Subject: Strapping machine for our packing lines

We supply packing equipment to warehouses and mail-order firms. Their packers still tighten strap by hand, which is slow and hard on the wrists. We want a semi-automatic strapping machine with a table. The packer lays polypropylene strap round the carton, and the machine tightens it, joins it, cuts it and feeds out the next length. Customers do not want to stock seals or clips.

Cartons measure up to 600 x 450 mm and weigh up to 100 kg. The strap is 9 or 12 mm wide and 0.5 to 0.75 mm thick. It comes on coils 190 mm wide and up to 420 mm across, with cores of 200 or 280 mm bore. Tension should be adjustable from about 150 N to 400 N. With the slack drawn in by hand, tightening and joining should take no more than 3.5 s.

Each packing place has 1,000 x 650 mm of floor for the machine and its coil. The benches beside it are between 800 and 920 mm high, and the table must line up with any of them. One person should be able to move the machine along the line. Two must get it over a step, so keep it under 90 kg with a full coil.

Power is a 230 V, 50 Hz socket. Several machines share a circuit, so each may draw 300 W at most. EN 60204-1 applies. Opening the machine above the strapping mechanism must stop that mechanism.

We expect to sell 1,000 a year and need a factory cost of about €950. Our own sheet-metal shop will build it, with two fitters on assembly. The tooling budget is €60,000 in all, so large press tools are out.

## Design

**What the strap and the carton ask for**

A 100 kg carton puts 981 N on the table. The strap must be pulled with 400 N, held at that pull while it is joined and cut, and then let go. Two straps of 0.5 mm make a 1.0 mm joint and two of 0.75 mm make 1.5 mm, so nothing that presses on the joint can have a fixed closing height.

**Where the coil goes**

The table is 850 x 560 mm. The package stop stands 268 mm right of the middle, which leaves 693 mm of table for a 600 mm carton. The pivot screws bring the length to 884 mm. A 190 mm coil hung on the end would make 1,074 mm, and behind the machine it would exceed the depth as well. The coil therefore goes under the table, on a 440 mm reel behind a front door. Each flange has a spigot for 200 mm cores, and a screwed-on plywood ring widens it to 280 mm.

**Joining without seals**

Rubbing the straps together would make a weld. At 600 N, a friction of 0.3 and 1.5 m/s, that takes 270 W, nearly the whole supply. A hot blade between the layers needs far less: 1.2 V across about 45 milliohms is 32 W. The blade is 0.5 mm stainless spring strip, slit into a meander and held at 340 °C by a thermocouple.

**One shaft to time everything**

The head needs a front clamp, a press that also cuts, a rear clamp, a separator, a blade and a slide that serves as the anvil. Air cylinders are the obvious alternative. At 6 bar, 600 N needs 1,000 mm², a 36 mm bore, and three of those do not fit side by side over a short joint. They also need valves and a compressor. Five cams on one shaft, driven by one 40 rpm gearmotor, keep the order mechanically and suit the cost aim.

The three bars stand at 24 mm pitch. Each rides on a sprung plunger. The spring has 3.2 mm wire, a 14.3 mm mean diameter and 7 coils, which gives about 51 N/mm. Fitted 10 mm short, it starts at about 510 N. With strap between bar and slide, the bars press with about 570 to 600 N whichever strap is in use. They can give way by 3.5 mm.

The slide overhangs its guides by 12 mm to the strap's centre. Three bars at 600 N bend it with 21.6 Nm, or 28 MPa in its 72 x 8 mm section. After the weld it draws back about 17 mm, which takes its nose past the strap's rear edge and frees the loop.

**Pulling 400 N**

The feed motor is rated at 8 Nm on a 40 mm knurled roller: 8 / 0.02 = 400 N at the rim. It is geared for 150 rpm, so the strap runs at 0.31 m/s and 400 N takes 126 W. With a gear for 400 rpm it would be rated at 3 Nm, or 150 N, and pulling 400 N at 0.84 m/s would take 336 W at the strap alone. The strap wraps a quarter turn round the roller, so with a friction of 0.5 the nip has to hold only 400 / 2.19 = 183 N. The pinch roller sits on an eccentric of 2.5 mm throw, worked by a spring at 34 mm. With strap in the nip the spring pulls about 33 N, which becomes 33 x 34 / 2.5 = 450 N, so a light spring is enough and a finger can open the rollers for threading.

The strap's way is 13 mm wide. Turning to 9 mm strap means moving a 3 mm spacer from behind the feed cover to under its thumb screws, which narrows the way there to 10 mm.

A sprung pad brakes the reel. Pull on the strap lifts the pad, and when the pull ends it returns and stops the coil from overrunning.

**A light table that carries 100 kg**

A plain 3 mm stainless top would add 5.6 kg over a 1.5 mm one. The top is therefore 1.5 mm, stiffened by three spot-welded hat channels, one of which is the strap groove. The channels rest on a 30 x 30 x 2 mm square tube across the housing. With the whole carton on its middle and its ends taken as hinged, that tube sees 981 x 486 / 4 = 119 Nm, or about 64 MPa. S235 yields at 235 MPa. A 30 x 30 x 3 mm angle would take up the same room but reach about 175 MPa in straight bending, and its lopsided section would raise that further.

**Lining up with the benches**

Powered columns would cost too much, and pin holes would leave steps between table and bench. Instead, 40 mm square legs slide 200 mm in 45 mm posts, each clamped by two M6 screws through a slot. At full height 120 mm of leg stays in the post. Each caster is rated for 80 kg, and the front pair has brakes.

**What the shop makes**

- Housing, panels, door and brackets are laser-cut and folded mild steel, welded where needed and powder-coated. This needs no press tools at 1,000 a year. Holes stay clear of the bends.
- Five pieces are moulded: package stop, panel frame, door pull, reel flange and inlet chute. They have draft and even walls, and all but the door pull, which needs two splits, part in simple tools.
- The cam bracket is sand-cast aluminium, because a pattern is cheap. Its bearing seats are bored.
- The bars are hardened and ground tool steel. The cams are case-hardened, because narrow rollers run on them.
- The feed unit is milled from bare aluminium, so its wear where the strap rubs is to be tested.

Motors, bearings, casters, switchgear, power supply, transformer and relays are bought.

**Keeping 230 V and the hot blade safe**

Live passes through a lockable isolator and a fuse. Mains terminals are covered, and housing and table are earthed. The table hinges up at the rear, on a stay, for access to the head. A tongue under it sits in a safety switch on the housing. As the table rises, the tongue forces the switch's two contacts open, and a safety relay cuts the mains to the power supply and the heater. The control board has no part in this: with a plain switch read by the board, one stuck contact or a fault in the board would leave the cams running. Shutting the table starts nothing, as the board then waits for the selector. The heater's own cut-out relay drops out at 380 °C. It shares the control's thermocouple and board, so a separate limiter must be added before release.

**Order of assembly**

The cabinet is welded and coated, then gets its legs and casters. The head is built on the bench with its feed unit, then lowered on to the deck and bolted from below. Electrics, reel, brake and door follow. The table goes on last, and then earth, interlock, tension and weld are tested.

**Check against the brief**

- Cartons of 600 x 450 mm: met, with 693 x 560 mm of table.
- 100 kg: missed until the legs have the spindles named below. The cross tube holds by the sum above. The bare sheet between the stiffeners' ends and the housing rim, and the friction grip of the legs, are to be tested.
- Strap and coil sizes: met, with a way of 13 or 10 x 2.5 mm, 190 mm between 440 mm flanges, and spigots of 199 or 279 mm.
- Tension: 400 N is likely but open. The feed motor's rated 8 Nm give 8 / 0.0204 = 392 N at the middle of a 0.75 mm strap, less drag in the head. Its 10 Nm peak must make up both for the second or so of the pull, which is to be tested. If it can't, the roller must be smaller. The 8 Nm take 126 W of the motor's 150 W, so its gear may lose 24 W. Grip in the nip and the clamps, and control at 150 N, are to be tested.
- 3.5 s: 1.5 s for the shaft's turn, about 0.8 s to take in an assumed 0.25 m of strap at 0.31 m/s and 0.6 to 1 s to cool make 2.9 to 3.3 s. To be tested.
- Floor space: met, at 884 x 566 mm over pivot screws and isolator handle, without the cord.
- Bench heights of 800 to 920 mm: met, at 755 to 955 mm.
- Moving and mass: it rolls on four casters. The estimate is 78 kg with a coil on a 280 mm core. A 200 mm core holds 39 % more strap, which makes 81.5 kg, and the leg spindles add to that. Under 90 kg is likely but open until it is weighed with them.
- 230 V: met. 300 W: not shown yet. While the strap is pulled the camshaft stands still and the feed motor gives up to 150 W. With 75 % assumed for the motor and 88 % for the power supply, that draws 150 / (0.75 x 0.88) = 227 W. The blade's 32 W and about 20 W for controls, fan and transformer make 279 W, 7 % under the limit but on assumed efficiencies, so the draw at the socket is to be measured. If it is too high, the motor must pull more slowly. The price of the slow gear is that a metre of strap takes 3.2 s to feed out.
- EN 60204-1: open until the heater has its separate limiter, then to be tested.
- Stop on opening: open. The rising table forces a switch open and a safety relay cuts the mains. How long the motors run on while the power supply empties, and how the relay's contacts stand its inrush, are to be tested. If the motors run on, the relay must also break their 24 V. The door, which hides only reel and brake, has no switch.
- Cost and tooling: not costed. Both must be before release, and the two fitters' time for 1,000 a year worked out. The single camshaft, folded sheet and small moulds serve the aim. The tool for the 440 mm reel flange is the largest risk to the tooling budget.

Two more points stay open. The legs hold by friction alone, so a leg whose screws are loose lets its corner sink. A threaded spindle in each post must bear the load, leaving the screws only to clamp; its size and room beside the nut bar are to be worked out. The model that follows doesn't have these spindles, and it can't be released before they are in. The loop also slackens by an estimated 2 mm when the slide leaves it. What tension that leaves on a small carton is to be worked out, and the buyer asked if it is enough.

design.py (build123d, millimetres) builds the pieces and their assembly, and ends with product, the parts list, where each made piece names the folder of its shop programs. Part 1 of 3:

FILE: design.py
"""Semi-automatic table strapping machine for 12 and 9 mm polypropylene strap."""
from math import atan2, degrees, hypot, radians, tan

from build123d import *


X, Y, Z = Vector(1, 0, 0), Vector(0, 1, 0), Vector(0, 0, 1)
SIDES = (-1, 1)
BASE = (Align.CENTER, Align.CENTER, Align.MIN)
PITCH = {2: 0.4, 3: 0.5, 4: 0.7, 5: 0.8, 6: 1, 16: 2}
DOWEL_HOLE = 5.98  # undersize reamer, for pins 6 m6

# Table top
TABLE_L, TABLE_W, TABLE_Z, TABLE_T, LIP, NOSE_R = 850, 560, 755, 1.5, 23, 10
RIM_Z = TABLE_Z - TABLE_T
GROOVE_W, GROOVE_D, GROOVE_END = 20, 18.5, 302
CHANNEL_L, CHANNEL_T, STIFFENER_Y = 554, 1.2, 140
PIVOT_Y, LOCK_Y, PIVOT_DROP, TOP_OPEN = 262, -237, 11, 55
STAY_FOOT, STAY_EYE = Vector(-414, 40, 738), Vector(-414, 190, TABLE_Z - PIVOT_DROP)  # lid stay behind the left lip
TOP_STUD = (282, 94)  # earth stud, flush under the package stop
STOP_X, STOP_W, STOP_T, STOP_H, STOP_NOTCH = 268, 210, 4.5, 25, 32
STOP_SCREWS, STOP_GATE = [(24, -78), (24, 78)], (50, 0)

# Cabinet
HOUSING_L, HOUSING_W, HOUSING_Z, HOUSING_T, SLOPE, RIM_W = 810, 490, 572, 2, 30, 20
HOUSING_H, DECK_Z = RIM_Z - HOUSING_Z, HOUSING_Z + HOUSING_T
COVER_L, COVER_H, COVER_Z, SKIN_T = 176, 116, 64, 1.2
COVER_SCREWS = [(y, z) for y in (-80, 80) for z in (-50, 50)]
PLATE_T, ANGLE, ANGLE_HOLE, TABLE_RAIL, TABLE_RAIL_X = 3, 30, 16, 30, -10
LUG_L, LUG_H, LUG_REACH = 60, 12, 16.5  # 2 short of the table's lips; collars on the pivots centre the table
POST, TUBE_T, POST_X, POST_Y, POST_Z = 45, 2, 372.5, 182.5, 105
POST_H, INNER_X, INNER_Y = HOUSING_Z - POST_Z, POST_X - POST / 2, POST_Y - POST / 2
CORNERS = [(-1, -1), (1, -1), (1, 1), (-1, 1)]
LEG, LEG_H, LEG_TRAVEL, LEG_HOLES, FOOT_T, NUT_BAR_T = 40, 320, 200, (24, 74), 5, 6
LEG_SLOT = (LEG_HOLES[0] - 2, LEG_HOLES[1] + LEG_TRAVEL - 1)
LEG_X = POST_X + (POST - LEG) / 2 - TUBE_T  # drawn against the post's outer wall
END_X, END_Z, END_T, OVAL_W, OVAL_H, OVAL_Z = 385, 111, 1.5, 140, 375, 338
RAILS_Z, RAIL_HOLES, REAR_Y = (137, HOUSING_Z - LEG / 2), (-300, 0, 300), POST_Y + POST / 2
REAR_SCREWS = [(x, z) for x in RAIL_HOLES for z in RAILS_Z]
DOOR_L, DOOR_R, DOOR_Z, DOOR_H, DOOR_Y, DOOR_D, DOOR_OPEN = -348, 346, 113, 457, -204, 18, 116.8
HINGE_X, HINGE_Y, TAB_L, TAB_T, CATCH_Z, MAGNET_H = 336, -195, 26, 6, 480, 18
PULL_X, PULL_Z, PULL_D, PULL_HOLE, PULL_LIP = -300, 342, 44, 34, 8
WHEEL_D, WHEEL_W, TRAIL, CASTER_H = 70, 26, 22, POST_Z - FOOT_T

# Control panel; x from its middle
PANEL_X, PANEL_Z, PANEL_L, PANEL_H, FRAME_W, FRAME_T, FACE_T = -181, 668, 254, 83, 5, 2, 1
PANEL_Y, PANEL_GATE = -HOUSING_W / 2 - FRAME_T - FACE_T, -8
ISOLATOR_X, LAMP_X, SELECTOR_X, KNOBS_X = -80, -30, 60, (15, 105)  # the knobs set feed length and tension
PANEL_HOLES = [(ISOLATOR_X, 22.5), (LAMP_X, 8.5), (SELECTOR_X, 22.5), *[(x, 10.5) for x in KNOBS_X]]
KNOB_D, KNOB_H, KNOB_BORE, KNOB_SCREW_Z, KNOB_GAP, TICKS, KNOB_SWEEP = 15, 15, 10, 4.5, 7.5, 11, 270

# Sealing head, measured from the camshaft under the press
HEAD = Vector(208, 0, 635)  # well under the parcel, so that the loop leaves the slide at a flat angle
BED, FLOOR, ANVIL = DECK_Z - HEAD.Z, 102, 110  # underside, strap floor, underside of the slide
WALL_IN, WALL_OUT, WALL_TOP, WALL_Y, BASE_T, BOLT_X = 58, 74, 62, 54, 10, 66
BASE_BOLTS = [(s * BOLT_X, t * 35) for s, t in CORNERS]
GUIDE_BOLTS = [(s * BOLT_X, y) for s in SIDES for y in (20, 44)]
GEARBOX_BOLTS, GEARBOX_L = [(s * 30, t * 30) for s, t in CORNERS], 50
SHAFT_D, BEARING_D, BEARING_W, SHOULDER_D, COLLAR_D, DRIVE_D = 17, 35, 10, 30, 22, 14  # bearings 6003
SEAT_D, SLIP, FLOAT = BEARING_D - 0.02, 0.02, 0.5  # N7; clearance of the keyed hubs; end room that keeps the bearings free of preload
KEY, KEY_PLAY, CAM_KEY, DRIVE_KEY = 5, 0.08, (-50, 60), (-113, -88)  # DIN 6885 keys, from and to
SHAFT_FROM, SHAFT_TO, SHAFT_FLAT, SPACER_T = -120, 81.5, 7, 2
CAM_T, CAM_HUB_D, CAM_R, SWITCH_CAM_R, FLAG_R, SWITCH_CAM_T = 8, 28, 24, 22, 29, 6
ROLLER_D, ROLLER_W = 19, 6  # bearings 626
BAR, BAR_Z, BAR_BORE, BAR_BORE_H, BAR_PLAY, OVERTRAVEL = 24, 42, 18, 53, 0.1, 3.5
BARS_X = (-BAR, 0, BAR)  # rear clamp, press, front clamp
JAW_Z, WINDOW_H, SILL, STRAP_WAY, LAND, REBATE = 108, 3, 0.5, 13, 14, 4.5
TEETH, TOOTH_H, LEAD_IN = [2.5 * k for k in range(-5, 6)], 0.7, 1
REAR_TEETH, REAR_RAMP = [x for x in TEETH if x <= 0], 5.2
PLUNGER_Z, PLUNGER_D, PLUNGER_LOW, PLUNGER_H, CROSS_PIN_Z, FORK_W, FORK_H = CAM_R + ROLLER_D / 2, 17.8, 6, 24, 17, 6.4, 10.5
BAR_HOLE_Z = PLUNGER_Z + CROSS_PIN_Z + OVERTRAVEL / 2 - BAR_Z
GUIDE_W, GUIDE_REAR, GUIDE_WALL, STEP_X, LID_T = 3 * BAR + 0.04, 52, 22, 50, 6
LID_SCREWS = [(s * 43, z) for s in SIDES for z in (70, 94)]
SLIDE_W, SLIDE_T, TONGUE_W, TONGUE_T, TONGUE_R = 72, 8, 6, 5, 4
SLIDE_NOSE, SLIDE_TAIL, SLIDE_TRAVEL, SLIDE_SPRING_Z = -8.5, 94.5, 17.5, 92
GUIDE_TOP = RIM_Z - HEAD.Z  # the table rests on the slide guides
DRIVE_PIN, STOP_PIN, SPRING_PINS = (0, 72.5), (-30, GUIDE_WALL + 3), [(s * 30, 88) for s in SIDES]
ARM_DROP, ARM_SHAFT_D, ARM_WEB, ARM_ROLLER_Y, ARM_TOP, ARM_NECK, ARM_CHEEK = 40, 10, 48, 28.5, 138.8, 48, 37
ARM_HOOK, ARM_SEAT_Y, ARM_SEAT_Z, CLIP_X = (36, 88), 36, ARM_TOP - 0.4, ARM_CHEEK + 2 * PLATE_T + 0.4
ARM_SCREWS = [(s * 17, ARM_SEAT_Y) for s in SIDES]
HEATER_OUT, SEPARATOR_OUT, SLIDE_OUT = 8, 8, 16.5  # degrees of arm swing
SEPARATOR_X, SEPARATOR_STEP, START_GROOVE, LEAD_IN_END = (-9, 10), GUIDE_WALL + 1, (-6, -2.5), 5.5
# Heights over the arm's seat: the separator's underside, the floor of its groove, its tongue and its back
UNDERSIDE, GROOVE_FLOOR, TONGUE_TOP, SEPARATOR_H = (z + ARM_DROP - ARM_SEAT_Z for z in (105.6, 106.6, 107.6, ANVIL - 0.3))
INSULATOR_H, BLADE_T, BLADE_TIP, BLADE_X = 10, 0.5, -7, -2.5
START_SCREWS = [(s * 4.75, ARM_SEAT_Y + 2) for s in SIDES]
START_AXLE, START_SWING, RETURN_Y = (START_GROOVE[1] - 0.5, ARM_SEAT_Y - 2.5), 4, 39
SENSOR_Y, SENSOR_T, SENSOR_HOLES = -FLAG_R - 1, 10, [(-15, s * 5) for s in SIDES]  # 28 x 16 x 10 proximity switch

# Timing: (degrees of the camshaft from home, lift or swing of the roller). The shaft waits at 35 for tension and at 235 for cooling.
# The blade follows the separator on the same ramp, so they cross the strap tip to tip, 1 to 3 apart.
HANDOVER = 80, 126
FRONT_TIMING = [(5, 0), (30, 2.7), (243, 2.7), (268, 0)]
REAR_TIMING = [(38, 0), (84, 8.7), (240, 8.7), (282, 0)]
PRESS_TIMING = [(96, 0), (146, 7.1), (152, 7.1), (180, 3.2), (198, 3.2), (230, 8.3), (240, 8.3), (282, 0)]
HEATER_TIMING = [(HANDOVER[0] + 2, HEATER_OUT), (HANDOVER[1] + 2, 0), (168, 0), (212, HEATER_OUT)]
SLIDE_TIMING = [(HANDOVER[0], 0), (HANDOVER[1], SEPARATOR_OUT), (250, SEPARATOR_OUT), (298, SLIDE_OUT), (300, SLIDE_OUT), (356, 0)]
FLAGS = [(-3, 32), (84, 232)]  # their edges signal: home, take up, let the supply go slack, cool
CAMS_X = [-2 * BAR - CAM_T / 2 + k * BAR for k in range(5)]  # heater, rear clamp, press, front clamp, slide

# Feed unit; x and z from the camshaft
FEED_X, FEED_D, FEED_BORE, FEED_T, FEED_LOW, FEED_TOP, FEED_END = 105, 40, 12, 18.5, 20, 117, 183
FEED_Z, FEED_FACE, INLET_X = FLOOR - FEED_D / 2, BAR / 2 - FEED_T, FEED_X + (FEED_D + WINDOW_H) / 2
TIP_FLOOR, TIP_RAMP_X, TIP_RAMP, FUNNEL, INLET_LEAD = JAW_Z + SILL, 66, 18, 3, 4  # the channel that takes the strap's end
FEED_NOSE = [(43, FEED_TOP), (43, TIP_FLOOR + 2.5), (40.5, TIP_FLOOR), (36.5, TIP_FLOOR), (36.5, FLOOR + 0.2)]
FEED_HEEL = [(108, FEED_LOW), (FEED_END, FEED_LOW), (FEED_END, FEED_TOP)]
FEED_OUTLINE = [(STEP_X, WALL_TOP), (76, WALL_TOP), *FEED_HEEL, *FEED_NOSE, (STEP_X, FLOOR + 0.2)]
FEED_BOLTS, FEED_SCREWS, FEED_RELIEF = [(57, 70), (57, 94)], [(113, 30), (160, 30), (122, 108)], (STEP_X - 1.2, FLOOR - 1.5)
FEED_PLATE_T, FEED_SEAT_D, FEED_BEARING_W = 10, 27.98, 8  # N7, for a bearing 6001
FEED_COVER_T, FEED_COVER_END, THUMB_SCREWS, NARROWING = 4, 92.5, [(72, 72), (72, 93)], 12 - 9
MOTOR_SCREWS = [(FEED_X + s * 10.5, FEED_Z + t * 10.5) for s, t in CORNERS]
PINCH_D, PINCH_BORE, PINCH_W, NIP_GAP = 35, 15, 12, 0.3  # track roller STO 15
ECCENTRIC_D, ECCENTRIC_L = PINCH_BORE + 0.02, STRAP_WAY - 0.3
THROW, JOURNAL_D, JOURNAL_FLAT, LEVER_OUT, LEVER_L, PINCH_TAIL, PINCH_OPEN = 2.5, 10, 4, 22, 50, 34, 30
PINCH = Vector(FEED_X + (FEED_D + PINCH_D) / 2 + NIP_GAP, FEED_Z + THROW)
PINCH_STOPS, PINCH_POST = [PINCH + (24, -9), PINCH + Vector(24, 9).rotate(Axis.Z, PINCH_OPEN)], (PINCH.X + PINCH_TAIL, 26)
CHUTE_X, CHUTE_WALL, CHUTE_FOOT, CHUTE_MOUTH, CHUTE_TAPER = HEAD.X + INLET_X, 2, 3, (15.5, 25), 4
CHUTE_H, CHUTE_SCREWS = HEAD.Z + FEED_LOW - 1 - HOUSING_Z + CHUTE_FOOT, [(s * 20, 0) for s in SIDES]

# Reel and brake
REEL = Vector(-110, 0, 340)
REEL_D, REEL_WALL, CORES, COIL_W, COIL_D, REEL_FLOOR, REEL_BOSS = 440, 3.5, (200, 280), 190, 420, 25, 65
REEL_FACE, ADAPTER_T, ADAPTER_SCREWS = COIL_W / 2, 18, [(s * 111, s * 46) for s in SIDES]
SUPPORT_Y, HUB_L, HUB_D, HUB_FLANGE_D, HUB_FLANGE_T, SPINDLE_D, SPINDLE_END, SPINDLE_THREAD = 178, 60, 45, 72, 8, 16, -90, 40
HUB_BOLTS = [(s * 20.5, t * 20.5) for s, t in CORNERS]
HANGER_Z, BRAKE_X, BRAKE_Y, TURN_X, BRAKE_LIFT = 535, 106, 120, CHUTE_X - 15.5, 12
BRAKE_ROLLER, BRAKE_TAIL, BRAKE_SHAFT_D, BRAKE_PLAY, ROLLER_ARM_T, PAD_T = (108, -110), (-45, -40), 16, 1.5, 5, 5
ROLLER_L, AXLE_L, KEEPER_T, KEEPER_REACH, KEEPER_ANGLES = 27.2, 30, 2, 23, (-80, -22)
KEEPER_Y, BRAKE_FACE = (AXLE_L + KEEPER_T) / 2, BRAKE_Y - 5  # the pad's arm lies behind the reel, the roller's close beside the strap
BRAKE_SHAFT_L, BRAKE_POST = BRAKE_Y - BRAKE_PLAY - KEEPER_Y, (BRAKE_X + BRAKE_TAIL[0], BRAKE_FACE + PLATE_T / 2)

# Electrics on the deck and the rear wall
BOARD, BOARD_L, BOARD_W, BOARD_T, STANDOFF_H = (-210, -70), 140, 100, 1.6, 10
BOARD_HOLES = [*[(s * 65, t * 45) for s, t in CORNERS], (-7, 45)]
PLUGS = {"supply": (-22, 43), "feed motor": (14, 43), "cam motor": (46, 43), "panel": (-38, -43), "head": (-8, -43),
         "outputs": (32, -43), "thermocouple": (52, -43)}
SUPPLY, TRANSFORMER, RELAY = (-190, 120, 215, 115, 50), (55, -150, 66, 60, 58), (-65, -120, 46, 45, 26)  # x, y, length, width, height
MAINS, CUT_OUT = (-345, 40, 36, 30, 20), (-65, -180, 50, 32, 45)  # terminal block; relay that cuts off the heater
SAFETY = (-345, -90, 22.5, 99, 114)  # relay that cuts off motors and heater when the table is raised
UNIT_SCREWS = [(x + s * (length / 2 + 6), y) for x, y, length, _, _ in (SUPPLY, TRANSFORMER, RELAY, MAINS, CUT_OUT, SAFETY) for s in SIDES]
EARTH, GLAND_X, FUSE_X, INLET_Z, FAN_Z = (-350, 120), -350, -300, 650, 670
FAN_SCREWS = [(s * 35.75, t * 35.75) for s, t in CORNERS]  # 80 mm fan
LID_SWITCH_Y, SWITCH_T, SWITCH_H, SWITCH_DROP, TONGUE_SHEET = -48, 15, 75, 15.5, 2
SWITCH_HOLES, TONGUE_HOLES = [(-10, -48.5), (10, -48.5)], [(-9, -13), (9, -13)]  # from the table's underside, over the switch's slot
TONGUE_STUDS = [(HOUSING_T - HOUSING_L / 2 + SWITCH_T / 2 - v, LID_SWITCH_Y - u) for u, v in TONGUE_HOLES]

# Springs: wire, outside, active coils, free length, fitted length
SPRINGS = {"bar": (3.2, 17.5, 7, 47.5, 37.5), "pinch": (1.4, 12, 20, 30, 46), "return": (1.2, 9, 50, 66, 90),
           "arm": (1, 7, 46, 60, 76), "slide": (0.9, 8, 37, 38, 55), "brake": (1.4, 10, 28, 45, 61)}
SLOPE_120, SLOPE_60 = tan(radians(60)), tan(radians(30))  # flanks of V-grooves


def level(z):
    return Plane.XY.offset(z)


def front(y):
    return Plane.XZ.offset(-y)


def side(x):
    return Plane.YZ.offset(x)


def polar(r, angle):
    return Vector(r, 0).rotate(Axis.Z, angle)


def holes(plane, points, d, depth=None):
    """Holes in the part being built; a depth counts to both sides of the plane."""
    with Locations(plane), Locations(*points):
        Hole(d / 2, depth)


def blind_threads(plane, points, d, depth):
    holes(plane, points, d, depth)
    holes(plane, points, d - PITCH[d], depth + 4 * PITCH[d])


def folded(plane, mid_line, t, width, radius=None):
    """Sheet folded along its mid-line; the radius is that of the mid-line."""
    with BuildPart() as sheet:
        with BuildSketch(plane):
            with BuildLine():
                FilletPolyline(*mid_line, radius=radius or 1.5 * t)
            trace(line_width=t)
        extrude(amount=width / 2, both=True)
    return sheet.part


def u_section(plane, outside, depth, t, width):
    half = (outside - t) / 2
    return folded(plane, [(-half, depth), (-half, t / 2), (half, t / 2), (half, depth)], t, width)


def v_grooves(plane, points, depth, slope=1, reach=60):
    """What V-grooves take away; they run square to the plane, with their roots toward its -y."""
    with BuildPart() as grooves:
        with BuildSketch(plane):
            with Locations(*points):
                Polygon((0, -depth), (depth * slope, 0), (-depth * slope, 0), align=None)
        extrude(amount=reach, both=True)
    return grooves.part


def d_hole(d, flat):
    """Slips over a shaft with a flat."""
    with BuildSketch() as hole:
        Circle(d / 2 + 0.1)
        split(bisect_by=side(flat + 0.1), keep=Keep.BOTTOM)
    return hole.sketch


def angle_bar(length):
    with BuildPart() as bar:
        with BuildSketch():
            Polygon((0, 0), (ANGLE, 0), (ANGLE, PLATE_T), (PLATE_T, PLATE_T), (PLATE_T, ANGLE), (0, ANGLE), align=None)
        extrude(amount=length / 2, both=True)
    return bar.part


def turned(*profile):
    """A (radius, height) profile revolved about z."""
    with BuildPart() as body:
        with BuildSketch(Plane.XZ):
            Polygon(*profile, align=None)
        revolve(axis=Axis.Z)
    return body.part


def ring(outside, bore, height):
    return turned((bore / 2, 0), (outside / 2, 0), (outside / 2, height), (bore / 2, height))


def square_tube(size, length):
    with BuildPart() as tube:
        with BuildSketch():
            RectangleRounded(size, size, TUBE_T + 1)
            RectangleRounded(size - 2 * TUBE_T, size - 2 * TUBE_T, 1, mode=Mode.SUBTRACT)
        extrude(amount=length)
    return tube.part


# Cabinet

def make_housing():
    """Front wall, deck and rear wall in one sheet."""
    half = HOUSING_T / 2
    y, top = HOUSING_W / 2 - half, HOUSING_H - half
    wall = [(y - SLOPE + 0.6, half), (y, SLOPE + 0.4), (y, top), (HOUSING_W / 2 - RIM_W, top)]
    with BuildPart() as housing:
        add(folded(Plane.YZ, [(-y, z) for y, z in wall[::-1]] + wall, HOUSING_T, HOUSING_L - 2 * HOUSING_T))
        for x, d in PANEL_HOLES:
            holes(front(-y), [(PANEL_X + x, PANEL_Z - HOUSING_Z)], d, HOUSING_T)
        holes(front(-y), [(PANEL_X + PANEL_GATE, PANEL_Z - HOUSING_Z)], 8, HOUSING_T)
        holes(Plane.XY, [(HEAD.X + u, v) for u, v in BASE_BOLTS], 9, 3)
        holes(Plane.XY, [(s * (POST_X + POST / 2 - TUBE_T - 14), t * POST_Y) for s, t in CORNERS], 28, 3)
        holes(Plane.XY, [(HINGE_X, HINGE_Y), BRAKE_POST], 5, 3)
        holes(Plane.XY, [(BOARD[0] + u, BOARD[1] + v) for u, v in BOARD_HOLES], 4.2, 3)
        holes(Plane.XY, UNIT_SCREWS + [(CHUTE_X + u, v) for u, v in CHUTE_SCREWS], 4.5, 3)
        holes(Plane.XY, [EARTH], 4, 3)
        holes(front(y), [(GLAND_X, INLET_Z - HOUSING_Z)], 16.5, HOUSING_T)
        holes(front(y), [(FUSE_X, INLET_Z - HOUSING_Z)], 12.5, HOUSING_T)
        holes(front(y), [(HEAD.X + u, FAN_Z - HOUSING_Z + v) for u, v in FAN_SCREWS], 4.5, HOUSING_T)
        with BuildSketch(front(y)):
            with Locations((HEAD.X, FAN_Z - HOUSING_Z)), GridLocations(0, 9, 1, 7):
                SlotOverall(60, 5)
        with BuildSketch():
            with Locations((CHUTE_X, 0)):
                RectangleRounded(*[size + 2 * CHUTE_WALL + 1 for size in CHUTE_MOUTH], 2)
            with Locations((-40, 30)), GridLocations(12, 0, 8, 1):
                SlotOverall(50, 5, rotation=90)
        extrude(amount=3, both=True, mode=Mode.SUBTRACT)
    return housing.part


def make_housing_end():
    y, flat = HOUSING_W / 2, HOUSING_H - 2 * HOUSING_T
    rim = [(-HOUSING_T / 2, flat - 1), (-HOUSING_T / 2, HOUSING_H - HOUSING_T / 2), (-RIM_W, HOUSING_H - HOUSING_T / 2)]
    switch_holes = [(u - LID_SWITCH_Y, HOUSING_H + v) for u, v in SWITCH_HOLES]
    with BuildPart() as end:
        with BuildSketch(Plane.YZ):
            Polygon((SLOPE - y, 0), (y - SLOPE, 0), (y, SLOPE), (y, flat - 1), (-y, flat - 1), (-y, SLOPE), align=None)
            with Locations((0, COVER_Z)):
                RectangleRounded(COVER_L - 36, COVER_H - 36, 8, mode=Mode.SUBTRACT)
            with Locations((0, HOUSING_H)):  # passes the strap channel
                RectangleRounded(GROOVE_W + 10, 2 * GROOVE_D + 4, 2, mode=Mode.SUBTRACT)
        extrude(amount=-HOUSING_T)
        with Locations((0, -146, 0), (0, 146, 0)):
            add(folded(Plane.XZ, rim, HOUSING_T, 152))
        holes(Plane.YZ, [(u, COVER_Z + v) for u, v in COVER_SCREWS], 3.3)
        holes(Plane.YZ, switch_holes, 4.5)
        holes(Plane.YZ, [(-STAY_FOOT.Y, STAY_FOOT.Z - HOUSING_Z)], 6.3)
    return end.part

def make_end_cover():
    with BuildPart() as cover:
        with BuildSketch():
            RectangleRounded(COVER_L, COVER_H, 2)
        extrude(amount=SKIN_T)
        holes(Plane.XY, COVER_SCREWS, 4.5)
    return cover.part


def make_top_lug():
    """Reaches from the housing to the lip of the table."""
    with BuildPart() as lug:
        Box(LUG_L, LUG_H, LUG_REACH, align=BASE)
        holes(Plane.XY, [((LUG_L - LUG_H) / 2, 0)], 5)
    return lug.part


def make_post():
    with BuildPart() as post:
        add(square_tube(POST, POST_H))
        holes(side(POST / 2), [(0, z) for z in LEG_HOLES], 6.6, 3)
    return post.part


def make_end_panel():
    height = HOUSING_Z - END_Z
    with BuildPart() as panel:
        add(u_section(level(height / 2), 2 * INNER_Y, 22, END_T, height))
        with BuildSketch(Plane.XZ):
            with Locations((0, OVAL_Z - END_Z)):
                SlotOverall(OVAL_H, OVAL_W, rotation=90)
        extrude(amount=-END_T, mode=Mode.SUBTRACT)
    return panel.part


def make_rear_rail():
    with BuildPart() as rail:
        add(square_tube(LEG, 2 * INNER_X))
        holes(Plane.XZ, [(0, INNER_X + x) for x in RAIL_HOLES], 3.5)
    return rail.part

def make_rear_panel():
    """Closes the back."""
    with BuildPart() as panel:
        with BuildSketch():
            with Locations((0, DOOR_Z + DOOR_H / 2)):
                RectangleRounded(2 * POST_X + POST - 8, DOOR_H, 3)
        extrude(amount=SKIN_T)
        holes(Plane.XY, REAR_SCREWS, 5.5)
    return panel.part


def make_cross_member():
    """Angle under the deck that carries the head."""
    with BuildPart() as member:
        add(angle_bar(2 * INNER_Y - 20))
        holes(Plane.XZ, [(ANGLE_HOLE, y) for _, y in BASE_BOLTS[1:3]], 7)
    return member.part


def make_table_rail():
    """Tube from wall to wall on which the table's channels rest."""
    return square_tube(TABLE_RAIL, HOUSING_W - 2 * HOUSING_T)


def make_reel_support():
    """Upright channel behind the reel."""
    with BuildPart() as support:
        add(u_section(level(sum(RAILS_Z) / 2 - REEL.Z), 110, 24, PLATE_T, RAILS_Z[1] - RAILS_Z[0] - LEG))
        holes(Plane.XZ, [(0, 0)], SHOULDER_D)
        holes(Plane.XZ, HUB_BOLTS, 6.6)
    return support.part


def make_hanger():
    """Carries an end of the brake shaft, or the turning roller, under the deck."""
    top = HOUSING_Z - HANGER_Z - PLATE_T / 2
    with BuildPart() as hanger:
        add(folded(Plane.YZ, [(PLATE_T / 2, -14), (PLATE_T / 2, top), (22, top)], PLATE_T, 32))
        fillet(hanger.edges().filter_by(Axis.Y).group_by(Axis.Z)[0], 8)
        holes(Plane.XZ, [(0, 0)], 6.4)
    return hanger.part


def make_door_tab():
    with BuildPart() as tab:
        with BuildSketch():
            with Locations((INNER_X - HINGE_X - TAB_L / 2, 0)):
                Rectangle(TAB_L, 14)
            fillet(vertices().group_by(Axis.X)[0], 3)
        extrude(amount=TAB_T)
        holes(Plane.XY, [(0, 0)], 5)
    return tab.part


def make_door():
    width, middle = DOOR_R - DOOR_L, (DOOR_L + DOOR_R) / 2
    with BuildPart() as door:
        add(u_section(Plane((middle, 0, DOOR_H / 2)), width, DOOR_D, SKIN_T, DOOR_H - 4 * SKIN_T))
        add(u_section(Plane((middle, 0, DOOR_H / 2), -Z, X), DOOR_H, DOOR_D, SKIN_T, width - 4 * SKIN_T))
        holes(Plane.XY, [(HINGE_X, HINGE_Y - DOOR_Y)], 6.3)
        holes(Plane.XZ, [(PULL_X, PULL_Z - DOOR_Z)], PULL_HOLE)
    return door.part


def pull_rooms():
    """The cup for the finger, and the room behind its lip, which is cored through the floor."""
    r = PULL_HOLE / 2
    with BuildPart() as behind_lip:
        with BuildSketch(Plane.YZ):
            Polygon((PULL_LIP, 2), (PULL_LIP - 1, -14), (r, -14), (r, 2), align=None)
        extrude(amount=r, both=True)
    with BuildPart() as cup:
        add(turned((0, -11), (r - 2.7, -11), (r - 1.7, 2.5), (0, 2.5)), rotation=(0, 0, 90))
        fillet(cup.edges().filter_by(GeomType.CIRCLE).sort_by(Axis.Z)[0], 1)
        add(behind_lip, mode=Mode.SUBTRACT)
    return cup.part, turned((0, -14), (r - 3.1, -14), (r - 3.4, 0), (0, 0)) & behind_lip.part


def make_door_pull():
    """A cup with a finger lip across its top; its bead snaps behind the door's skin."""
    r, ledge = PULL_HOLE / 2 - 0.1, -SKIN_T - 0.2
    with BuildPart() as pull:
        add(turned((0, -13), (r - 0.9, -13), (r - 0.6, -5), (r + 0.55, ledge - 0.4), (r + 0.55, ledge), (r, ledge), (r, 0), (PULL_D / 2, 0),
                   (PULL_D / 2 - 0.1, 1.2), (PULL_D / 2 - 2, 2.5), (0, 2.5)))
        for room in pull_rooms():
            add(room, mode=Mode.SUBTRACT)
    return pull.part


def make_leg():
    """Telescopes in the post."""
    with BuildPart() as leg:
        add(square_tube(LEG, LEG_H))
        with BuildSketch(side(LEG / 2)):
            SlotArc(Edge.make_line(*[(0, z) for z in LEG_SLOT]), 8)
        extrude(amount=-TUBE_T, mode=Mode.SUBTRACT)
    return leg.part


def make_foot():
    with BuildPart() as foot:
        with BuildSketch():
            RectangleRounded(POST, POST, 3)
        extrude(amount=FOOT_T)
        holes(Plane.XY, [(0, 0)], 15)  # DIN 929 weld nut
    return foot.part


def make_nut_bar():
    """Draws the leg against its post; with the screws out, it hangs from the deck by its head."""
    middle, deck = sum(LEG_HOLES) / 2, DECK_Z - POST_Z + 0.4
    with BuildPart() as bar:
        with BuildSketch():
            with Locations((0, middle)):
                RectangleRounded(20, 70, 2)
                Rectangle(10, deck - middle, align=(Align.CENTER, Align.MIN))
            with Locations((0, deck)):
                RectangleRounded(36, 10, 2, align=(Align.CENTER, Align.MIN))
        extrude(amount=NUT_BAR_T)
        holes(Plane.XY, [(0, z) for z in LEG_HOLES], 6)
    return bar.part


# Table and controls

def make_table_top():
    t, x, y = TABLE_T, TABLE_L / 2 - TABLE_T / 2, TABLE_W / 2 - TABLE_T / 2
    flat_from, flat_to = NOSE_R - TABLE_W / 2, TABLE_W / 2 - 2 * t
    with BuildPart() as top:
        add(folded(Plane.YZ, [(-y, -LIP), (-y, -t / 2), (y, -t / 2), (y, -LIP)], t, TABLE_L - 4 * t, [NOSE_R - t / 2, 1.5 * t]))
        add(folded(front((flat_from + flat_to) / 2), [(-x, -LIP), (-x, -t / 2), (x, -t / 2), (x, -LIP)], t, flat_to - flat_from))
        with BuildSketch(side(x), side(-x)):  # the end lips run on into the rounded nose
            Polygon((flat_from, -LIP), (flat_from, -4), (-y, -4), (-y, -LIP), align=None)
            fillet(vertices().group_by(Axis.X)[0].sort_by(Axis.Y)[-1], 7)
        extrude(amount=t / 2, both=True)
        with BuildSketch():
            with Locations((GROOVE_END - TABLE_L / 2, 0)):
                RectangleRounded(TABLE_L, GROOVE_W, 3)
        extrude(amount=-GROOVE_D, mode=Mode.SUBTRACT)
        holes(Plane.YZ, [(PIVOT_Y, -PIVOT_DROP)], 6.3)
        holes(Plane.YZ, [(LOCK_Y, -PIVOT_DROP)], 8)
        holes(side(-x), [(STAY_EYE.Y, -PIVOT_DROP)], 6.3, t)
        holes(Plane.XY, [(STOP_X + u, v) for u, v in STOP_SCREWS], 6.4, 3)
        holes(Plane.XY, [TOP_STUD, *TONGUE_STUDS], 4, 3)
        holes(Plane.XY, [(STOP_X + STOP_GATE[0], STOP_GATE[1])], 8, 3)  # clears the stop's gate mark
    return top.part


def make_table_channel():
    """Hat section: the strap's groove, and two stiffeners."""
    t = CHANNEL_T
    y, floor = (GROOVE_W + t) / 2, TABLE_T - GROOVE_D - t / 2
    half = [(y, floor), (y, -t / 2), (y + 15, -t / 2)]
    return folded(Plane.YZ, [(-u, v) for u, v in half[::-1]] + half, t, CHANNEL_L)


def make_package_stop():
    y, notch = STOP_W / 2, STOP_NOTCH / 2
    with BuildPart() as stop:
        with BuildSketch() as outline:
            with BuildLine():
                Polyline((33, y), (0, y), (0, -y), (33, -y))
                ThreePointArc((33, -y), (68, 0), (33, y))
            make_face()
            RectangleRounded(68, STOP_NOTCH, 8, mode=Mode.SUBTRACT)
        extrude(amount=STOP_T, taper=1.5)
        for s in SIDES:
            with BuildPart() as face:
                with BuildSketch():
                    with Locations((2, s * (y + notch) / 2)):
                        Rectangle(4, y - notch)
                extrude(amount=STOP_H, taper=1.5)
                chamfer(face.edges().filter_by(Axis.X).group_by(Axis.Z)[-1].sort_by(Axis.Y)[0 if s > 0 else -1], 19)
            for rib_y, length, height in ((50, 42, 21), (y - 1.75, 30, 18)):
                with BuildPart():
                    with BuildSketch():
                        with Locations((length / 2, s * rib_y)):
                            Rectangle(length, 3.5)
                    extrude(amount=height, taper=1.5)
                    with BuildSketch(front(s * rib_y)):
                        Polygon((length, STOP_T), (length, height), (length - 8, height), align=None)
                    extrude(amount=2, both=True, mode=Mode.SUBTRACT)
        with BuildSketch():  # cored from below
            offset(outline.sketch, -4, kind=Kind.INTERSECTION)
            with Locations(*STOP_SCREWS, STOP_GATE):
                Circle(5.5, mode=Mode.SUBTRACT)
        extrude(amount=1.5, mode=Mode.SUBTRACT)
        holes(Plane.XY, STOP_SCREWS, 5.5)
    return stop.part


def make_panel_frame():
    with BuildPart() as frame:
        with BuildSketch():
            RectangleRounded(PANEL_L, PANEL_H, 6)
        extrude(amount=4.5, taper=3)
        with BuildSketch(level(FRAME_T)):
            RectangleRounded(PANEL_L - 2 * FRAME_W, PANEL_H - 2 * FRAME_W, 2)
        extrude(amount=3, taper=-3, mode=Mode.SUBTRACT)
        with BuildSketch():  # the rim is cored from behind
            RectangleRounded(PANEL_L - FRAME_W + 1.5, PANEL_H - FRAME_W + 1.5, 4.5)
            RectangleRounded(PANEL_L - FRAME_W - 1.5, PANEL_H - FRAME_W - 1.5, 3, mode=Mode.SUBTRACT)
        extrude(amount=2.5, mode=Mode.SUBTRACT)
        for x, d in PANEL_HOLES:
            holes(Plane.XY, [(x, 0)], d)
    return frame.part


def tick_lines():
    angles = [90 + KNOB_SWEEP * (k / (TICKS - 1) - 0.5) for k in range(TICKS)]
    return [(Vector(x, 0) + polar(11, a), Vector(x, 0) + polar(14.5, a)) for x in KNOBS_X for a in angles]


def make_panel_plate(ticks=True):
    with BuildPart() as plate:
        with BuildSketch():
            RectangleRounded(PANEL_L - 2 * FRAME_W - 1, PANEL_H - 2 * FRAME_W - 1, 2)
        extrude(amount=FACE_T)
        for x, d in PANEL_HOLES:
            holes(Plane.XY, [(x, 0)], d)
        if ticks:
            with BuildSketch(level(FACE_T)):
                for line in tick_lines():
                    SlotArc(Edge.make_line(*line), 0.2)
            extrude(amount=-0.3, mode=Mode.SUBTRACT)
    return plate.part


def make_knob():
    with BuildPart() as knob:
        Cylinder(KNOB_D / 2, KNOB_H, align=BASE)
        chamfer(knob.edges().filter_by(GeomType.CIRCLE), 0.8)
        holes(Plane.XY, [(0, 0)], 6, KNOB_BORE)  # 6 mm potentiometer shaft
        holes(side(KNOB_D / 2), [(0, KNOB_SCREW_Z)], 3, KNOB_D / 2)
    return knob.part


# Sealing head

def make_bracket_casting(stock=2.5):
    x, low, high = WALL_OUT + stock, BED - stock, WALL_TOP + stock
    with BuildPart() as casting:
        with BuildSketch(Plane.XZ):
            Polygon((-x, low), (x, low), (x, high), (WALL_IN, high), (WALL_IN, BED + BASE_T), (-WALL_IN, BED + BASE_T),
                    (-WALL_IN, high), (-x, high), align=None)
            fillet(vertices().group_by(Axis.Y)[1], 5)
        extrude(amount=WALL_Y, both=True, taper=1.1)
    return casting.part


def make_cam_bracket():
    with BuildPart() as bracket:
        add(make_bracket_casting())
        with Locations((0, 0, BED)):
            Box(2 * WALL_OUT, 3 * WALL_Y, WALL_TOP - BED, align=BASE, mode=Mode.INTERSECT)
        holes(Plane.YZ, [(0, 0)], SHOULDER_D)
        holes(Plane.YZ, [(0, -ARM_DROP)], ARM_SHAFT_D)
        holes(side(-WALL_OUT), [(0, 0)], SEAT_D, BEARING_W)
        holes(side(WALL_OUT), [(0, 0)], SEAT_D, BEARING_W + FLOAT)
        holes(side(-WALL_OUT), GEARBOX_BOLTS, 5, 17)
        blind_threads(side(WALL_OUT), [(SENSOR_Y + u, v) for u, v in SENSOR_HOLES], 3, 7)
        blind_threads(level(WALL_TOP), GUIDE_BOLTS, 6, 14)
        blind_threads(level(BED), BASE_BOLTS, 6, 15)
        holes(level(BED), [(x, RETURN_Y) for x in BARS_X], 5, BASE_T)
        holes(level(BED + BASE_T), [(x, RETURN_Y) for x in BARS_X], 12, 2)
        holes(level(BED), [(-BOLT_X, 0)], 5, -ARM_DROP - BED)
    return bracket.part


def camshaft_profile():
    r, drive, cams, seat = SHAFT_D / 2, (DRIVE_D - SLIP) / 2, (SHAFT_D - SLIP) / 2, BEARING_W - WALL_OUT
    return [(drive - 1, SHAFT_FROM), (drive, SHAFT_FROM + 1), (drive, -WALL_OUT), (r - 0.5, -WALL_OUT),
            (r, 0.5 - WALL_OUT), (r, seat), (COLLAR_D / 2, seat), (COLLAR_D / 2, CAMS_X[0]), (cams, CAMS_X[0]), (cams, SHAFT_TO - 0.5),
            (cams - 0.5, SHAFT_TO)]


def make_camshaft():
    with BuildPart() as shaft:
        add(turned((0, SHAFT_FROM), *camshaft_profile(), (0, SHAFT_TO)))
        for d, (start, end) in ((SHAFT_D, CAM_KEY), (DRIVE_D, DRIVE_KEY)):
            with BuildSketch(side(d / 2)):
                with Locations((0, (start + end) / 2)):
                    SlotOverall(end - start, KEY, rotation=90)
            extrude(amount=-3, mode=Mode.SUBTRACT)
        with Locations((SHAFT_FLAT + 5, 0, WALL_OUT + 1)):
            Box(10, SHAFT_D, 10, align=BASE, mode=Mode.SUBTRACT)
        blind_threads(level(SHAFT_TO), [(0, 0)], 6, 12)
    return shaft.part


def cam_face(stations):
    """The roller's centre runs on dwells and two-arc ramps through (radius, polar angle), clockwise; the cam lies inside that path."""
    with BuildSketch() as face:
        with BuildLine():
            for (r0, a0), (r1, a1) in zip(stations, stations[1:] + [(stations[0][0], stations[0][1] - 360)]):
                p0, p1, t0, t1 = polar(r0, a0), polar(r1, a1), polar(1, a0 - 90), polar(1, a1 - 90)
                if r0 == r1:
                    ThreePointArc(p0, polar(r0, (a0 + a1) / 2), p1)
                    continue
                along, bend = (p1 - p0).dot(t0 + t1), 2 * (1 - t0.dot(t1))
                reach = ((along ** 2 + bend * (p1 - p0).length ** 2) ** 0.5 - along) / bend
                middle = (p0 + p1 + (t0 - t1) * reach) / 2
                TangentArc(p0, middle, tangent=t0)
                TangentArc(p1, middle, tangent=-t1)
        make_face()
        offset(amount=-ROLLER_D / 2)
    return face.sketch


def swung(y, z, swing):
    """Where a point of the rear arm lies from the camshaft when the arm is swung back."""
    point = Vector(y, z).rotate(Axis.Z, -swing)
    return point.X, point.Y - ARM_DROP


def bar_cam_face(timing):
    return cam_face([(PLUNGER_Z + lift, 90 - turn) for turn, lift in timing])


def arm_cam_face(timing, hand):
    rollers = [(turn, *swung(ARM_ROLLER_Y, ARM_DROP, swing)) for turn, swing in timing]
    return cam_face([(hypot(y, z), 90 - hand * degrees(atan2(y, z)) - turn) for turn, y, z in rollers])


def make_cam(face, length=BAR):
    with BuildPart() as cam:
        extrude(face, amount=CAM_T, dir=Z)
        Cylinder(CAM_HUB_D / 2, length, align=BASE)
        Hole(SHAFT_D / 2)
        Box(SHAFT_D / 2 + 2.3, KEY + KEY_PLAY, length, align=(Align.MIN, Align.CENTER, Align.MIN), mode=Mode.SUBTRACT)
    return cam.part


def make_heater_cam():
    return make_cam(arm_cam_face(HEATER_TIMING, -1))


def make_rear_cam():
    return make_cam(bar_cam_face(REAR_TIMING))


def make_press_cam():
    return make_cam(bar_cam_face(PRESS_TIMING))


def make_front_cam():
    return make_cam(bar_cam_face(FRONT_TIMING))


def make_slide_cam():
    return make_cam(arm_cam_face(SLIDE_TIMING, 1), WALL_OUT - BEARING_W - SPACER_T - CAMS_X[4])


def make_switch_cam():
    """Two flags that pass the proximity switch without touching it."""
    with BuildPart() as cam:
        with BuildSketch():
            Circle(SWITCH_CAM_R)
            for start, end in FLAGS:
                with Locations(Rot(Z=180 - end)):
                    Circle(FLAG_R, arc_size=end - start, align=None)
            add(d_hole(SHAFT_D, SHAFT_FLAT), mode=Mode.SUBTRACT)
        extrude(amount=SWITCH_CAM_T)
    return cam.part


def make_spacer_ring():
    return ring(COLLAR_D, SHAFT_D + 0.2, SPACER_T)


def make_bar_guide():
    with BuildPart() as guide:
        with BuildSketch(level(WALL_TOP)):
            x, y = GUIDE_W / 2, BAR / 2
            Polygon((-WALL_OUT, -y), (-x, -y), (-x, y), (x, y), (x, -y), (STEP_X, -y), (STEP_X, y), (WALL_OUT, y), (WALL_OUT, GUIDE_REAR),
                    (x, GUIDE_REAR), (x, GUIDE_WALL), (-x, GUIDE_WALL), (-x, GUIDE_REAR), (-WALL_OUT, GUIDE_REAR), align=None)
        extrude(amount=FLOOR - WALL_TOP)
        add(v_grooves(Plane.XZ, [(-x, FLOOR), (STEP_X, FLOOR)], LEAD_IN), mode=Mode.SUBTRACT)  # lead-ins for the strap's end
        holes(Plane.XY, GUIDE_BOLTS, 6.6)
        blind_threads(front(-y), LID_SCREWS, 5, 12)
        blind_threads(front(y), FEED_BOLTS, 5, 14)
        holes(front(y), [(u, SLIDE_SPRING_Z) for u, _ in SPRING_PINS], 5, GUIDE_WALL)
    return guide.part


def make_guide_lid():
    with BuildPart() as lid:
        with BuildSketch():
            with Locations((0, (WALL_TOP + FLOOR) / 2)):
                RectangleRounded(2 * STEP_X, FLOOR - WALL_TOP, 3)
        extrude(amount=LID_T)
        holes(Plane.XY, LID_SCREWS, 5.5)
    return lid.part


def make_bar(top, grooves, depth):
    """Hollow for the spring and plunger; grooves of 120 degrees cross its top."""
    with BuildPart() as bar:
        Box(BAR - 0.03, BAR - BAR_PLAY, top - BAR_Z, align=BASE)
        holes(Plane.XY, [(0, 0)], BAR_BORE, BAR_BORE_H)
        holes(Plane.XZ, [(0, BAR_HOLE_Z)], 5 + OVERTRAVEL)
        add(v_grooves(Plane.XZ, [(x, top - BAR_Z) for x in grooves], depth, SLOPE_120), mode=Mode.SUBTRACT)
    return bar.part


def make_rear_clamp():
    """Its jaw is set back behind a ramp, so that the strap rises gently from under the separator."""
    with BuildPart() as clamp:
        add(make_bar(FLOOR, REAR_TEETH, TOOTH_H))
        add(v_grooves(Plane.XZ, [(BAR / 2, FLOOR - BAR_Z)], REAR_RAMP, SLOPE_120), mode=Mode.SUBTRACT)
    return clamp.part

def make_press_bar():
    """The groove rakes the cutting edge to 60 degrees; the rebates clear the nose of the heater blade."""
    with BuildPart() as press:
        add(make_bar(FLOOR, [BAR / 2 - 2], 1))
        with Locations(*[(0, s * (LAND + BAR) / 2, FLOOR - BAR_Z - REBATE) for s in SIDES]):
            Box(BAR, BAR, REBATE, align=BASE, mode=Mode.SUBTRACT)
    return press.part


def make_front_clamp():
    """The supply strap passes through its window and is sheared at the window's top edge."""
    sill, height = FLOOR + SILL - BAR_Z, WINDOW_H - SILL
    with BuildPart() as clamp:
        add(make_bar(JAW_Z, TEETH, TOOTH_H))
        with Locations((0, (STRAP_WAY - BAR) / 2, sill)):
            Box(BAR, BAR, height, align=BASE, mode=Mode.SUBTRACT)
        mouth = Plane((BAR / 2, 0, sill + height / 2), Z, Y)
        add(v_grooves(mouth, [(0, 0)], height / 2 + LEAD_IN), mode=Mode.SUBTRACT)
    return clamp.part


def make_plunger():
    with BuildPart() as plunger:
        with Locations((0, 0, -PLUNGER_LOW)):
            Cylinder(PLUNGER_D / 2, PLUNGER_LOW + PLUNGER_H, align=BASE)
            chamfer(plunger.edges().group_by(Axis.Z)[-1], 0.5)
            Box(FORK_W, BAR, PLUNGER_LOW + FORK_H, align=BASE, mode=Mode.SUBTRACT)
        holes(Plane.YZ, [(0, 0)], DOWEL_HOLE)
        holes(Plane.XZ, [(0, CROSS_PIN_Z)], 5)
    return plunger.part

def make_slide():
    """The anvil for all three bars; its rounded edges lead the strap's end in and spare the tight loop."""
    with BuildPart() as slide:
        with BuildSketch(front(SLIDE_NOSE)):
            Rectangle(SLIDE_W + 2 * TONGUE_W, TONGUE_T, align=(Align.CENTER, Align.MIN))
            fillet(vertices().group_by(Axis.Y)[0], TONGUE_R)
            Rectangle(SLIDE_W, SLIDE_T, align=(Align.CENTER, Align.MIN))
        extrude(amount=SLIDE_NOSE - SLIDE_TAIL)
        holes(Plane.XY, [DRIVE_PIN, STOP_PIN, *SPRING_PINS], DOWEL_HOLE)
    return slide.part


def make_slide_guide():
    x, top = SLIDE_W / 2 + 0.2, GUIDE_TOP - FLOOR
    bolts = [(u, v - (BAR / 2 + GUIDE_REAR) / 2) for u, v in GUIDE_BOLTS[2:]]
    with BuildPart() as guide:
        with BuildSketch(Plane.XZ):
            Polygon((x, 0), (WALL_OUT, 0), (WALL_OUT, top), (x, top), align=None)
            with Locations((x, ANVIL - FLOOR)):
                Rectangle(TONGUE_W + 0.1, TONGUE_T + 0.1, align=Align.MIN, mode=Mode.SUBTRACT)
        extrude(amount=(GUIDE_REAR - BAR / 2) / 2, both=True)
        with Locations(level(top)), Locations(*bolts):
            CounterBoreHole(3.3, 5.5, 7)
    return guide.part


def make_cam_arm(ground=True):
    """Carries the separator; turned about, with its cheeks interleaved, it carries the heater. Its seat is ground true to the pivot."""
    t, low, high = PLATE_T, 30, ARM_HOOK[1] + 6
    web, left, right = ARM_WEB + t / 2, -ARM_CHEEK - t / 2, ARM_CHEEK + 1.5 * t + 0.2
    root = ARM_WEB - t - 1
    with BuildPart() as arm:
        add(folded(level((low + high) / 2), [(left, root), (left, web), (right, web), (right, root)], t, high - low))
        add(folded(Plane.YZ, [(web, high), (web, ARM_TOP - t / 2), (ARM_SEAT_Y - 9, ARM_TOP - t / 2)], t, ARM_NECK))
        with BuildSketch(side(left), side(right)):
            Polygon((-5, -9), (7, -9), (root, low), (root, high), (ARM_HOOK[0] - 4, high), (ARM_HOOK[0] - 4, 58), (-13, 0), align=None)
            fillet(vertices().group_by(Axis.Y)[0] + vertices().group_by(Axis.X)[0], 6)
        extrude(amount=t / 2, both=True)
        holes(Plane.YZ, [(0, 0)], ARM_SHAFT_D)
        holes(Plane.YZ, [ARM_HOOK], 3)
        holes(side(right), [(ARM_ROLLER_Y, ARM_DROP)], 5, t)
        holes(level(ARM_TOP), ARM_SCREWS, 4.5, t)
        holes(level(ARM_TOP), START_SCREWS, 2, t)
        if ground:
            split(bisect_by=level(ARM_SEAT_Z), keep=Keep.BOTTOM)
    return arm.part


def make_arm_shaft():
    with BuildPart() as shaft:
        Cylinder(ARM_SHAFT_D / 2 - 0.025, 2 * WALL_OUT - 2)
        chamfer(shaft.edges().filter_by(GeomType.CIRCLE), 0.8)
        with Locations((0, 0, CLIP_X), (0, 0, -CLIP_X - 1.05)):
            add(ring(ARM_SHAFT_D, 8, 1.05), mode=Mode.SUBTRACT)  # DIN 6799
    return shaft.part


def separator_outline():
    (left, right), w, notch, end = SEPARATOR_X, ARM_NECK / 2, 11.5, ARM_SEAT_Y + 9
    foot = [(w, SEPARATOR_STEP), (w, end), (notch, end), (notch, ARM_SEAT_Y - 8)]
    with BuildSketch() as outline:
        Polygon((left, BLADE_TIP), (right, BLADE_TIP), (right, 13), *foot, *[(-x, y) for x, y in foot[::-1]], (left, 13), align=None)
        fillet(vertices().filter_by_position(Axis.Y, 13, 13) + vertices().filter_by_position(Axis.Y, ARM_SEAT_Y - 8, ARM_SEAT_Y - 8), 2.6)
    return outline.sketch


def tongue_room():
    """Takes the strap's end, and guides its rear edge."""
    left, wall = START_GROOVE[0], STRAP_WAY / 2 + 0.3
    return [(left, -15), (16, -15), (16, wall + 5), (4, wall), (left, wall)]


def make_separator():
    """Its tongue parts the layers until the blade has followed it in. The rib beside the start lever's groove stops the strap's end,
    and bears on the slide when the tight strap lifts it."""
    with BuildPart() as separator:
        extrude(separator_outline(), amount=SEPARATOR_H)
        with Locations((0, SEPARATOR_STEP, 0)):
            Box(2 * ARM_NECK, ARM_NECK, UNDERSIDE, align=(Align.CENTER, Align.MAX, Align.MIN), mode=Mode.SUBTRACT)
        with BuildSketch(level(TONGUE_TOP)):
            Polygon(*tongue_room(), align=None)
        extrude(amount=SEPARATOR_H, mode=Mode.SUBTRACT)
        with Locations((sum(START_GROOVE) / 2, 0, GROOVE_FLOOR)):
            Box(START_GROOVE[1] - START_GROOVE[0], 2 * ARM_NECK, SEPARATOR_H, align=BASE, mode=Mode.SUBTRACT)
        add(v_grooves(front(LEAD_IN_END + BLADE_TIP), [(SEPARATOR_X[1], TONGUE_TOP)], LEAD_IN, reach=-BLADE_TIP), mode=Mode.SUBTRACT)
        with Locations((SEPARATOR_X[1], LEAD_IN_END, TONGUE_TOP - LEAD_IN)):
            Cone(0, LEAD_IN, LEAD_IN, align=BASE, mode=Mode.SUBTRACT)
        holes(Plane.XY, ARM_SCREWS, 4)
    return separator.part


def make_heater_blade():
    """Slit into a 3.5 mm meander of about 45 milliohms when hot; the wide lugs stay cool. Its nose dips under the upper strap."""
    t, middle, end = BLADE_T, BLADE_X, ARM_SEAT_Y + 7
    knee = Vector(BLADE_TIP - 0.5, t / 2)
    with BuildPart() as blade:
        add(folded(Plane.YZ, [knee + polar(4.6, 210), knee, (end, t / 2)], t, 46, 4.5 * t))
        with BuildSketch():
            left, right = [[(middle + s * 8.5, -15), (middle + s * 8.5, 12), (s * 23, ARM_SEAT_Y - 7), (s * 23, end)] for s in SIDES]
            Polygon(*right, *left[::-1], align=None)
            for x, y, width, length in ((0, 30, 1, 30), (0, 15, 10, 1), (-4.5, 6, 1, 18), (4.5, 6, 1, 18), (0, -4, 1, 30)):
                with Locations((middle + x, y)):
                    Rectangle(width, length, mode=Mode.SUBTRACT)
        extrude(amount=5, both=True, mode=Mode.INTERSECT)
        holes(Plane.XY, ARM_SCREWS, 4.5)
    return blade.part


# Feed unit

def feed_pocket():
    """Room for the two rollers, and the strap's way round the drive roller."""
    r = FEED_D / 2
    with BuildSketch() as pocket:
        with Locations((FEED_X, FEED_Z)):
            Circle(r + 0.5)
            Circle(r + WINDOW_H, arc_size=90, align=None)
            Polygon((-10, -10), (r + WINDOW_H, -10), (r + WINDOW_H, 0), (0, 0), (0, r + WINDOW_H), (-10, r + WINDOW_H), align=None)
        with Locations((PINCH.X + 0.7, FEED_Z)):
            Circle(PINCH_D / 2 + 1.2)
    return pocket.sketch


def strap_ways():
    """Centre lines of the inlet, its flared mouth and the outlet."""
    low, z = FEED_LOW - 5, FLOOR + WINDOW_H / 2
    return [((INLET_X, low), (INLET_X, FEED_Z)), *[((INLET_X + 3 * s, low), (INLET_X, low + 23)) for s in SIDES], ((32, z), (FEED_X, z))]


def tip_channel(lift=0):
    """Steers the strap's end on to the lower layer; it is open above, so the loop comes out."""
    floor, (run, rise, _) = TIP_FLOOR + lift, polar(60, TIP_RAMP)
    return [(28, floor), (TIP_RAMP_X, floor), (TIP_RAMP_X + run, floor + rise), (28, floor + rise)]


def make_feed_body():
    """Seats on the cam bracket and against the bar guide's step."""
    with BuildPart() as body:
        with BuildSketch():
            Polygon(*FEED_OUTLINE, align=None)
        extrude(amount=-FEED_T)
        with BuildSketch():
            add(feed_pocket())
            Polygon(*tip_channel(), align=None)
            for way in strap_ways():
                SlotArc(Edge.make_line(*way), WINDOW_H)
        extrude(amount=-STRAP_WAY, mode=Mode.SUBTRACT)
        add(v_grooves(Plane((0, FEED_TOP, -STRAP_WAY), Z, -X), [(0, 0)], FUNNEL, reach=FEED_END), mode=Mode.SUBTRACT)
        add(v_grooves(Plane((0, FEED_LOW, -STRAP_WAY), Z, X), [(0, 0)], INLET_LEAD, SLOPE_60, FEED_END), mode=Mode.SUBTRACT)
        for points, d in (([FEED_RELIEF], 5.2), (FEED_BOLTS, 5.5), (FEED_SCREWS, 5), (THUMB_SCREWS, 4), (PINCH_STOPS, DOWEL_HOLE),
                          ([PINCH], JOURNAL_D), ([(FEED_X, FEED_Z)], 18)):
            holes(Plane.XY, points, d)
        with Locations(level(-STRAP_WAY)), Locations(*MOTOR_SCREWS):
            CounterSinkHole(2.25, 4.6, counter_sink_angle=90)
    return body.part


def feed_plate_outline():
    x = FEED_COVER_END + 1
    with BuildSketch() as outline:
        Polygon((82, 54), *FEED_HEEL, (x, FEED_TOP), (x, FLOOR - 1), (82, FLOOR - 9), align=None)
        fillet(vertices().filter_by_position(Axis.Y, FLOOR - 1, FLOOR - 1), 4.5)
    return outline.sketch


def make_feed_plate():
    """Closes the rollers' pocket, and carries the outer ends of their shafts."""
    with BuildPart() as plate:
        extrude(feed_plate_outline(), amount=FEED_PLATE_T)
        add(v_grooves(Plane((0, FEED_LOW, 0), Y, -X), [(0, 0)], INLET_LEAD * SLOPE_60, SLOPE_120, FEED_END), mode=Mode.SUBTRACT)
        holes(level(FEED_PLATE_T), [(FEED_X, FEED_Z)], FEED_SEAT_D, FEED_BEARING_W)
        for points, d in (([(FEED_X, FEED_Z)], 24), (FEED_SCREWS, 5.5), (PINCH_STOPS, 6.05), ([PINCH], JOURNAL_D), ([PINCH_POST], 5)):
            holes(Plane.XY, points, d)
    return plate.part


def feed_cover_outline():
    (x, low), sill = THUMB_SCREWS[0], FEED_NOSE[-1][1]
    with BuildSketch() as outline:
        Polygon(*FEED_NOSE, (x - 9, sill), (x - 9, low - 8), (x + 9, low - 8), (x + 9, sill), (FEED_COVER_END, sill), (FEED_COVER_END, FEED_TOP),
                align=None)
        fillet(vertices().filter_by_position(Axis.X, x - 9, x + 9), 3.2)
    return outline.sketch


def cover_reliefs():
    """What is milled away round the two tongues: below the outlet, and between it and the channel."""
    (left, floor), knee, (right, top), _ = tip_channel(0.2)
    sill, roof = FEED_NOSE[-1][1], FLOOR + WINDOW_H - 0.2
    return [[(left, 55), (right, 55), (right, sill), (left, sill)], [(left, roof), (right, roof), (right, top), knee, (left, floor)]]
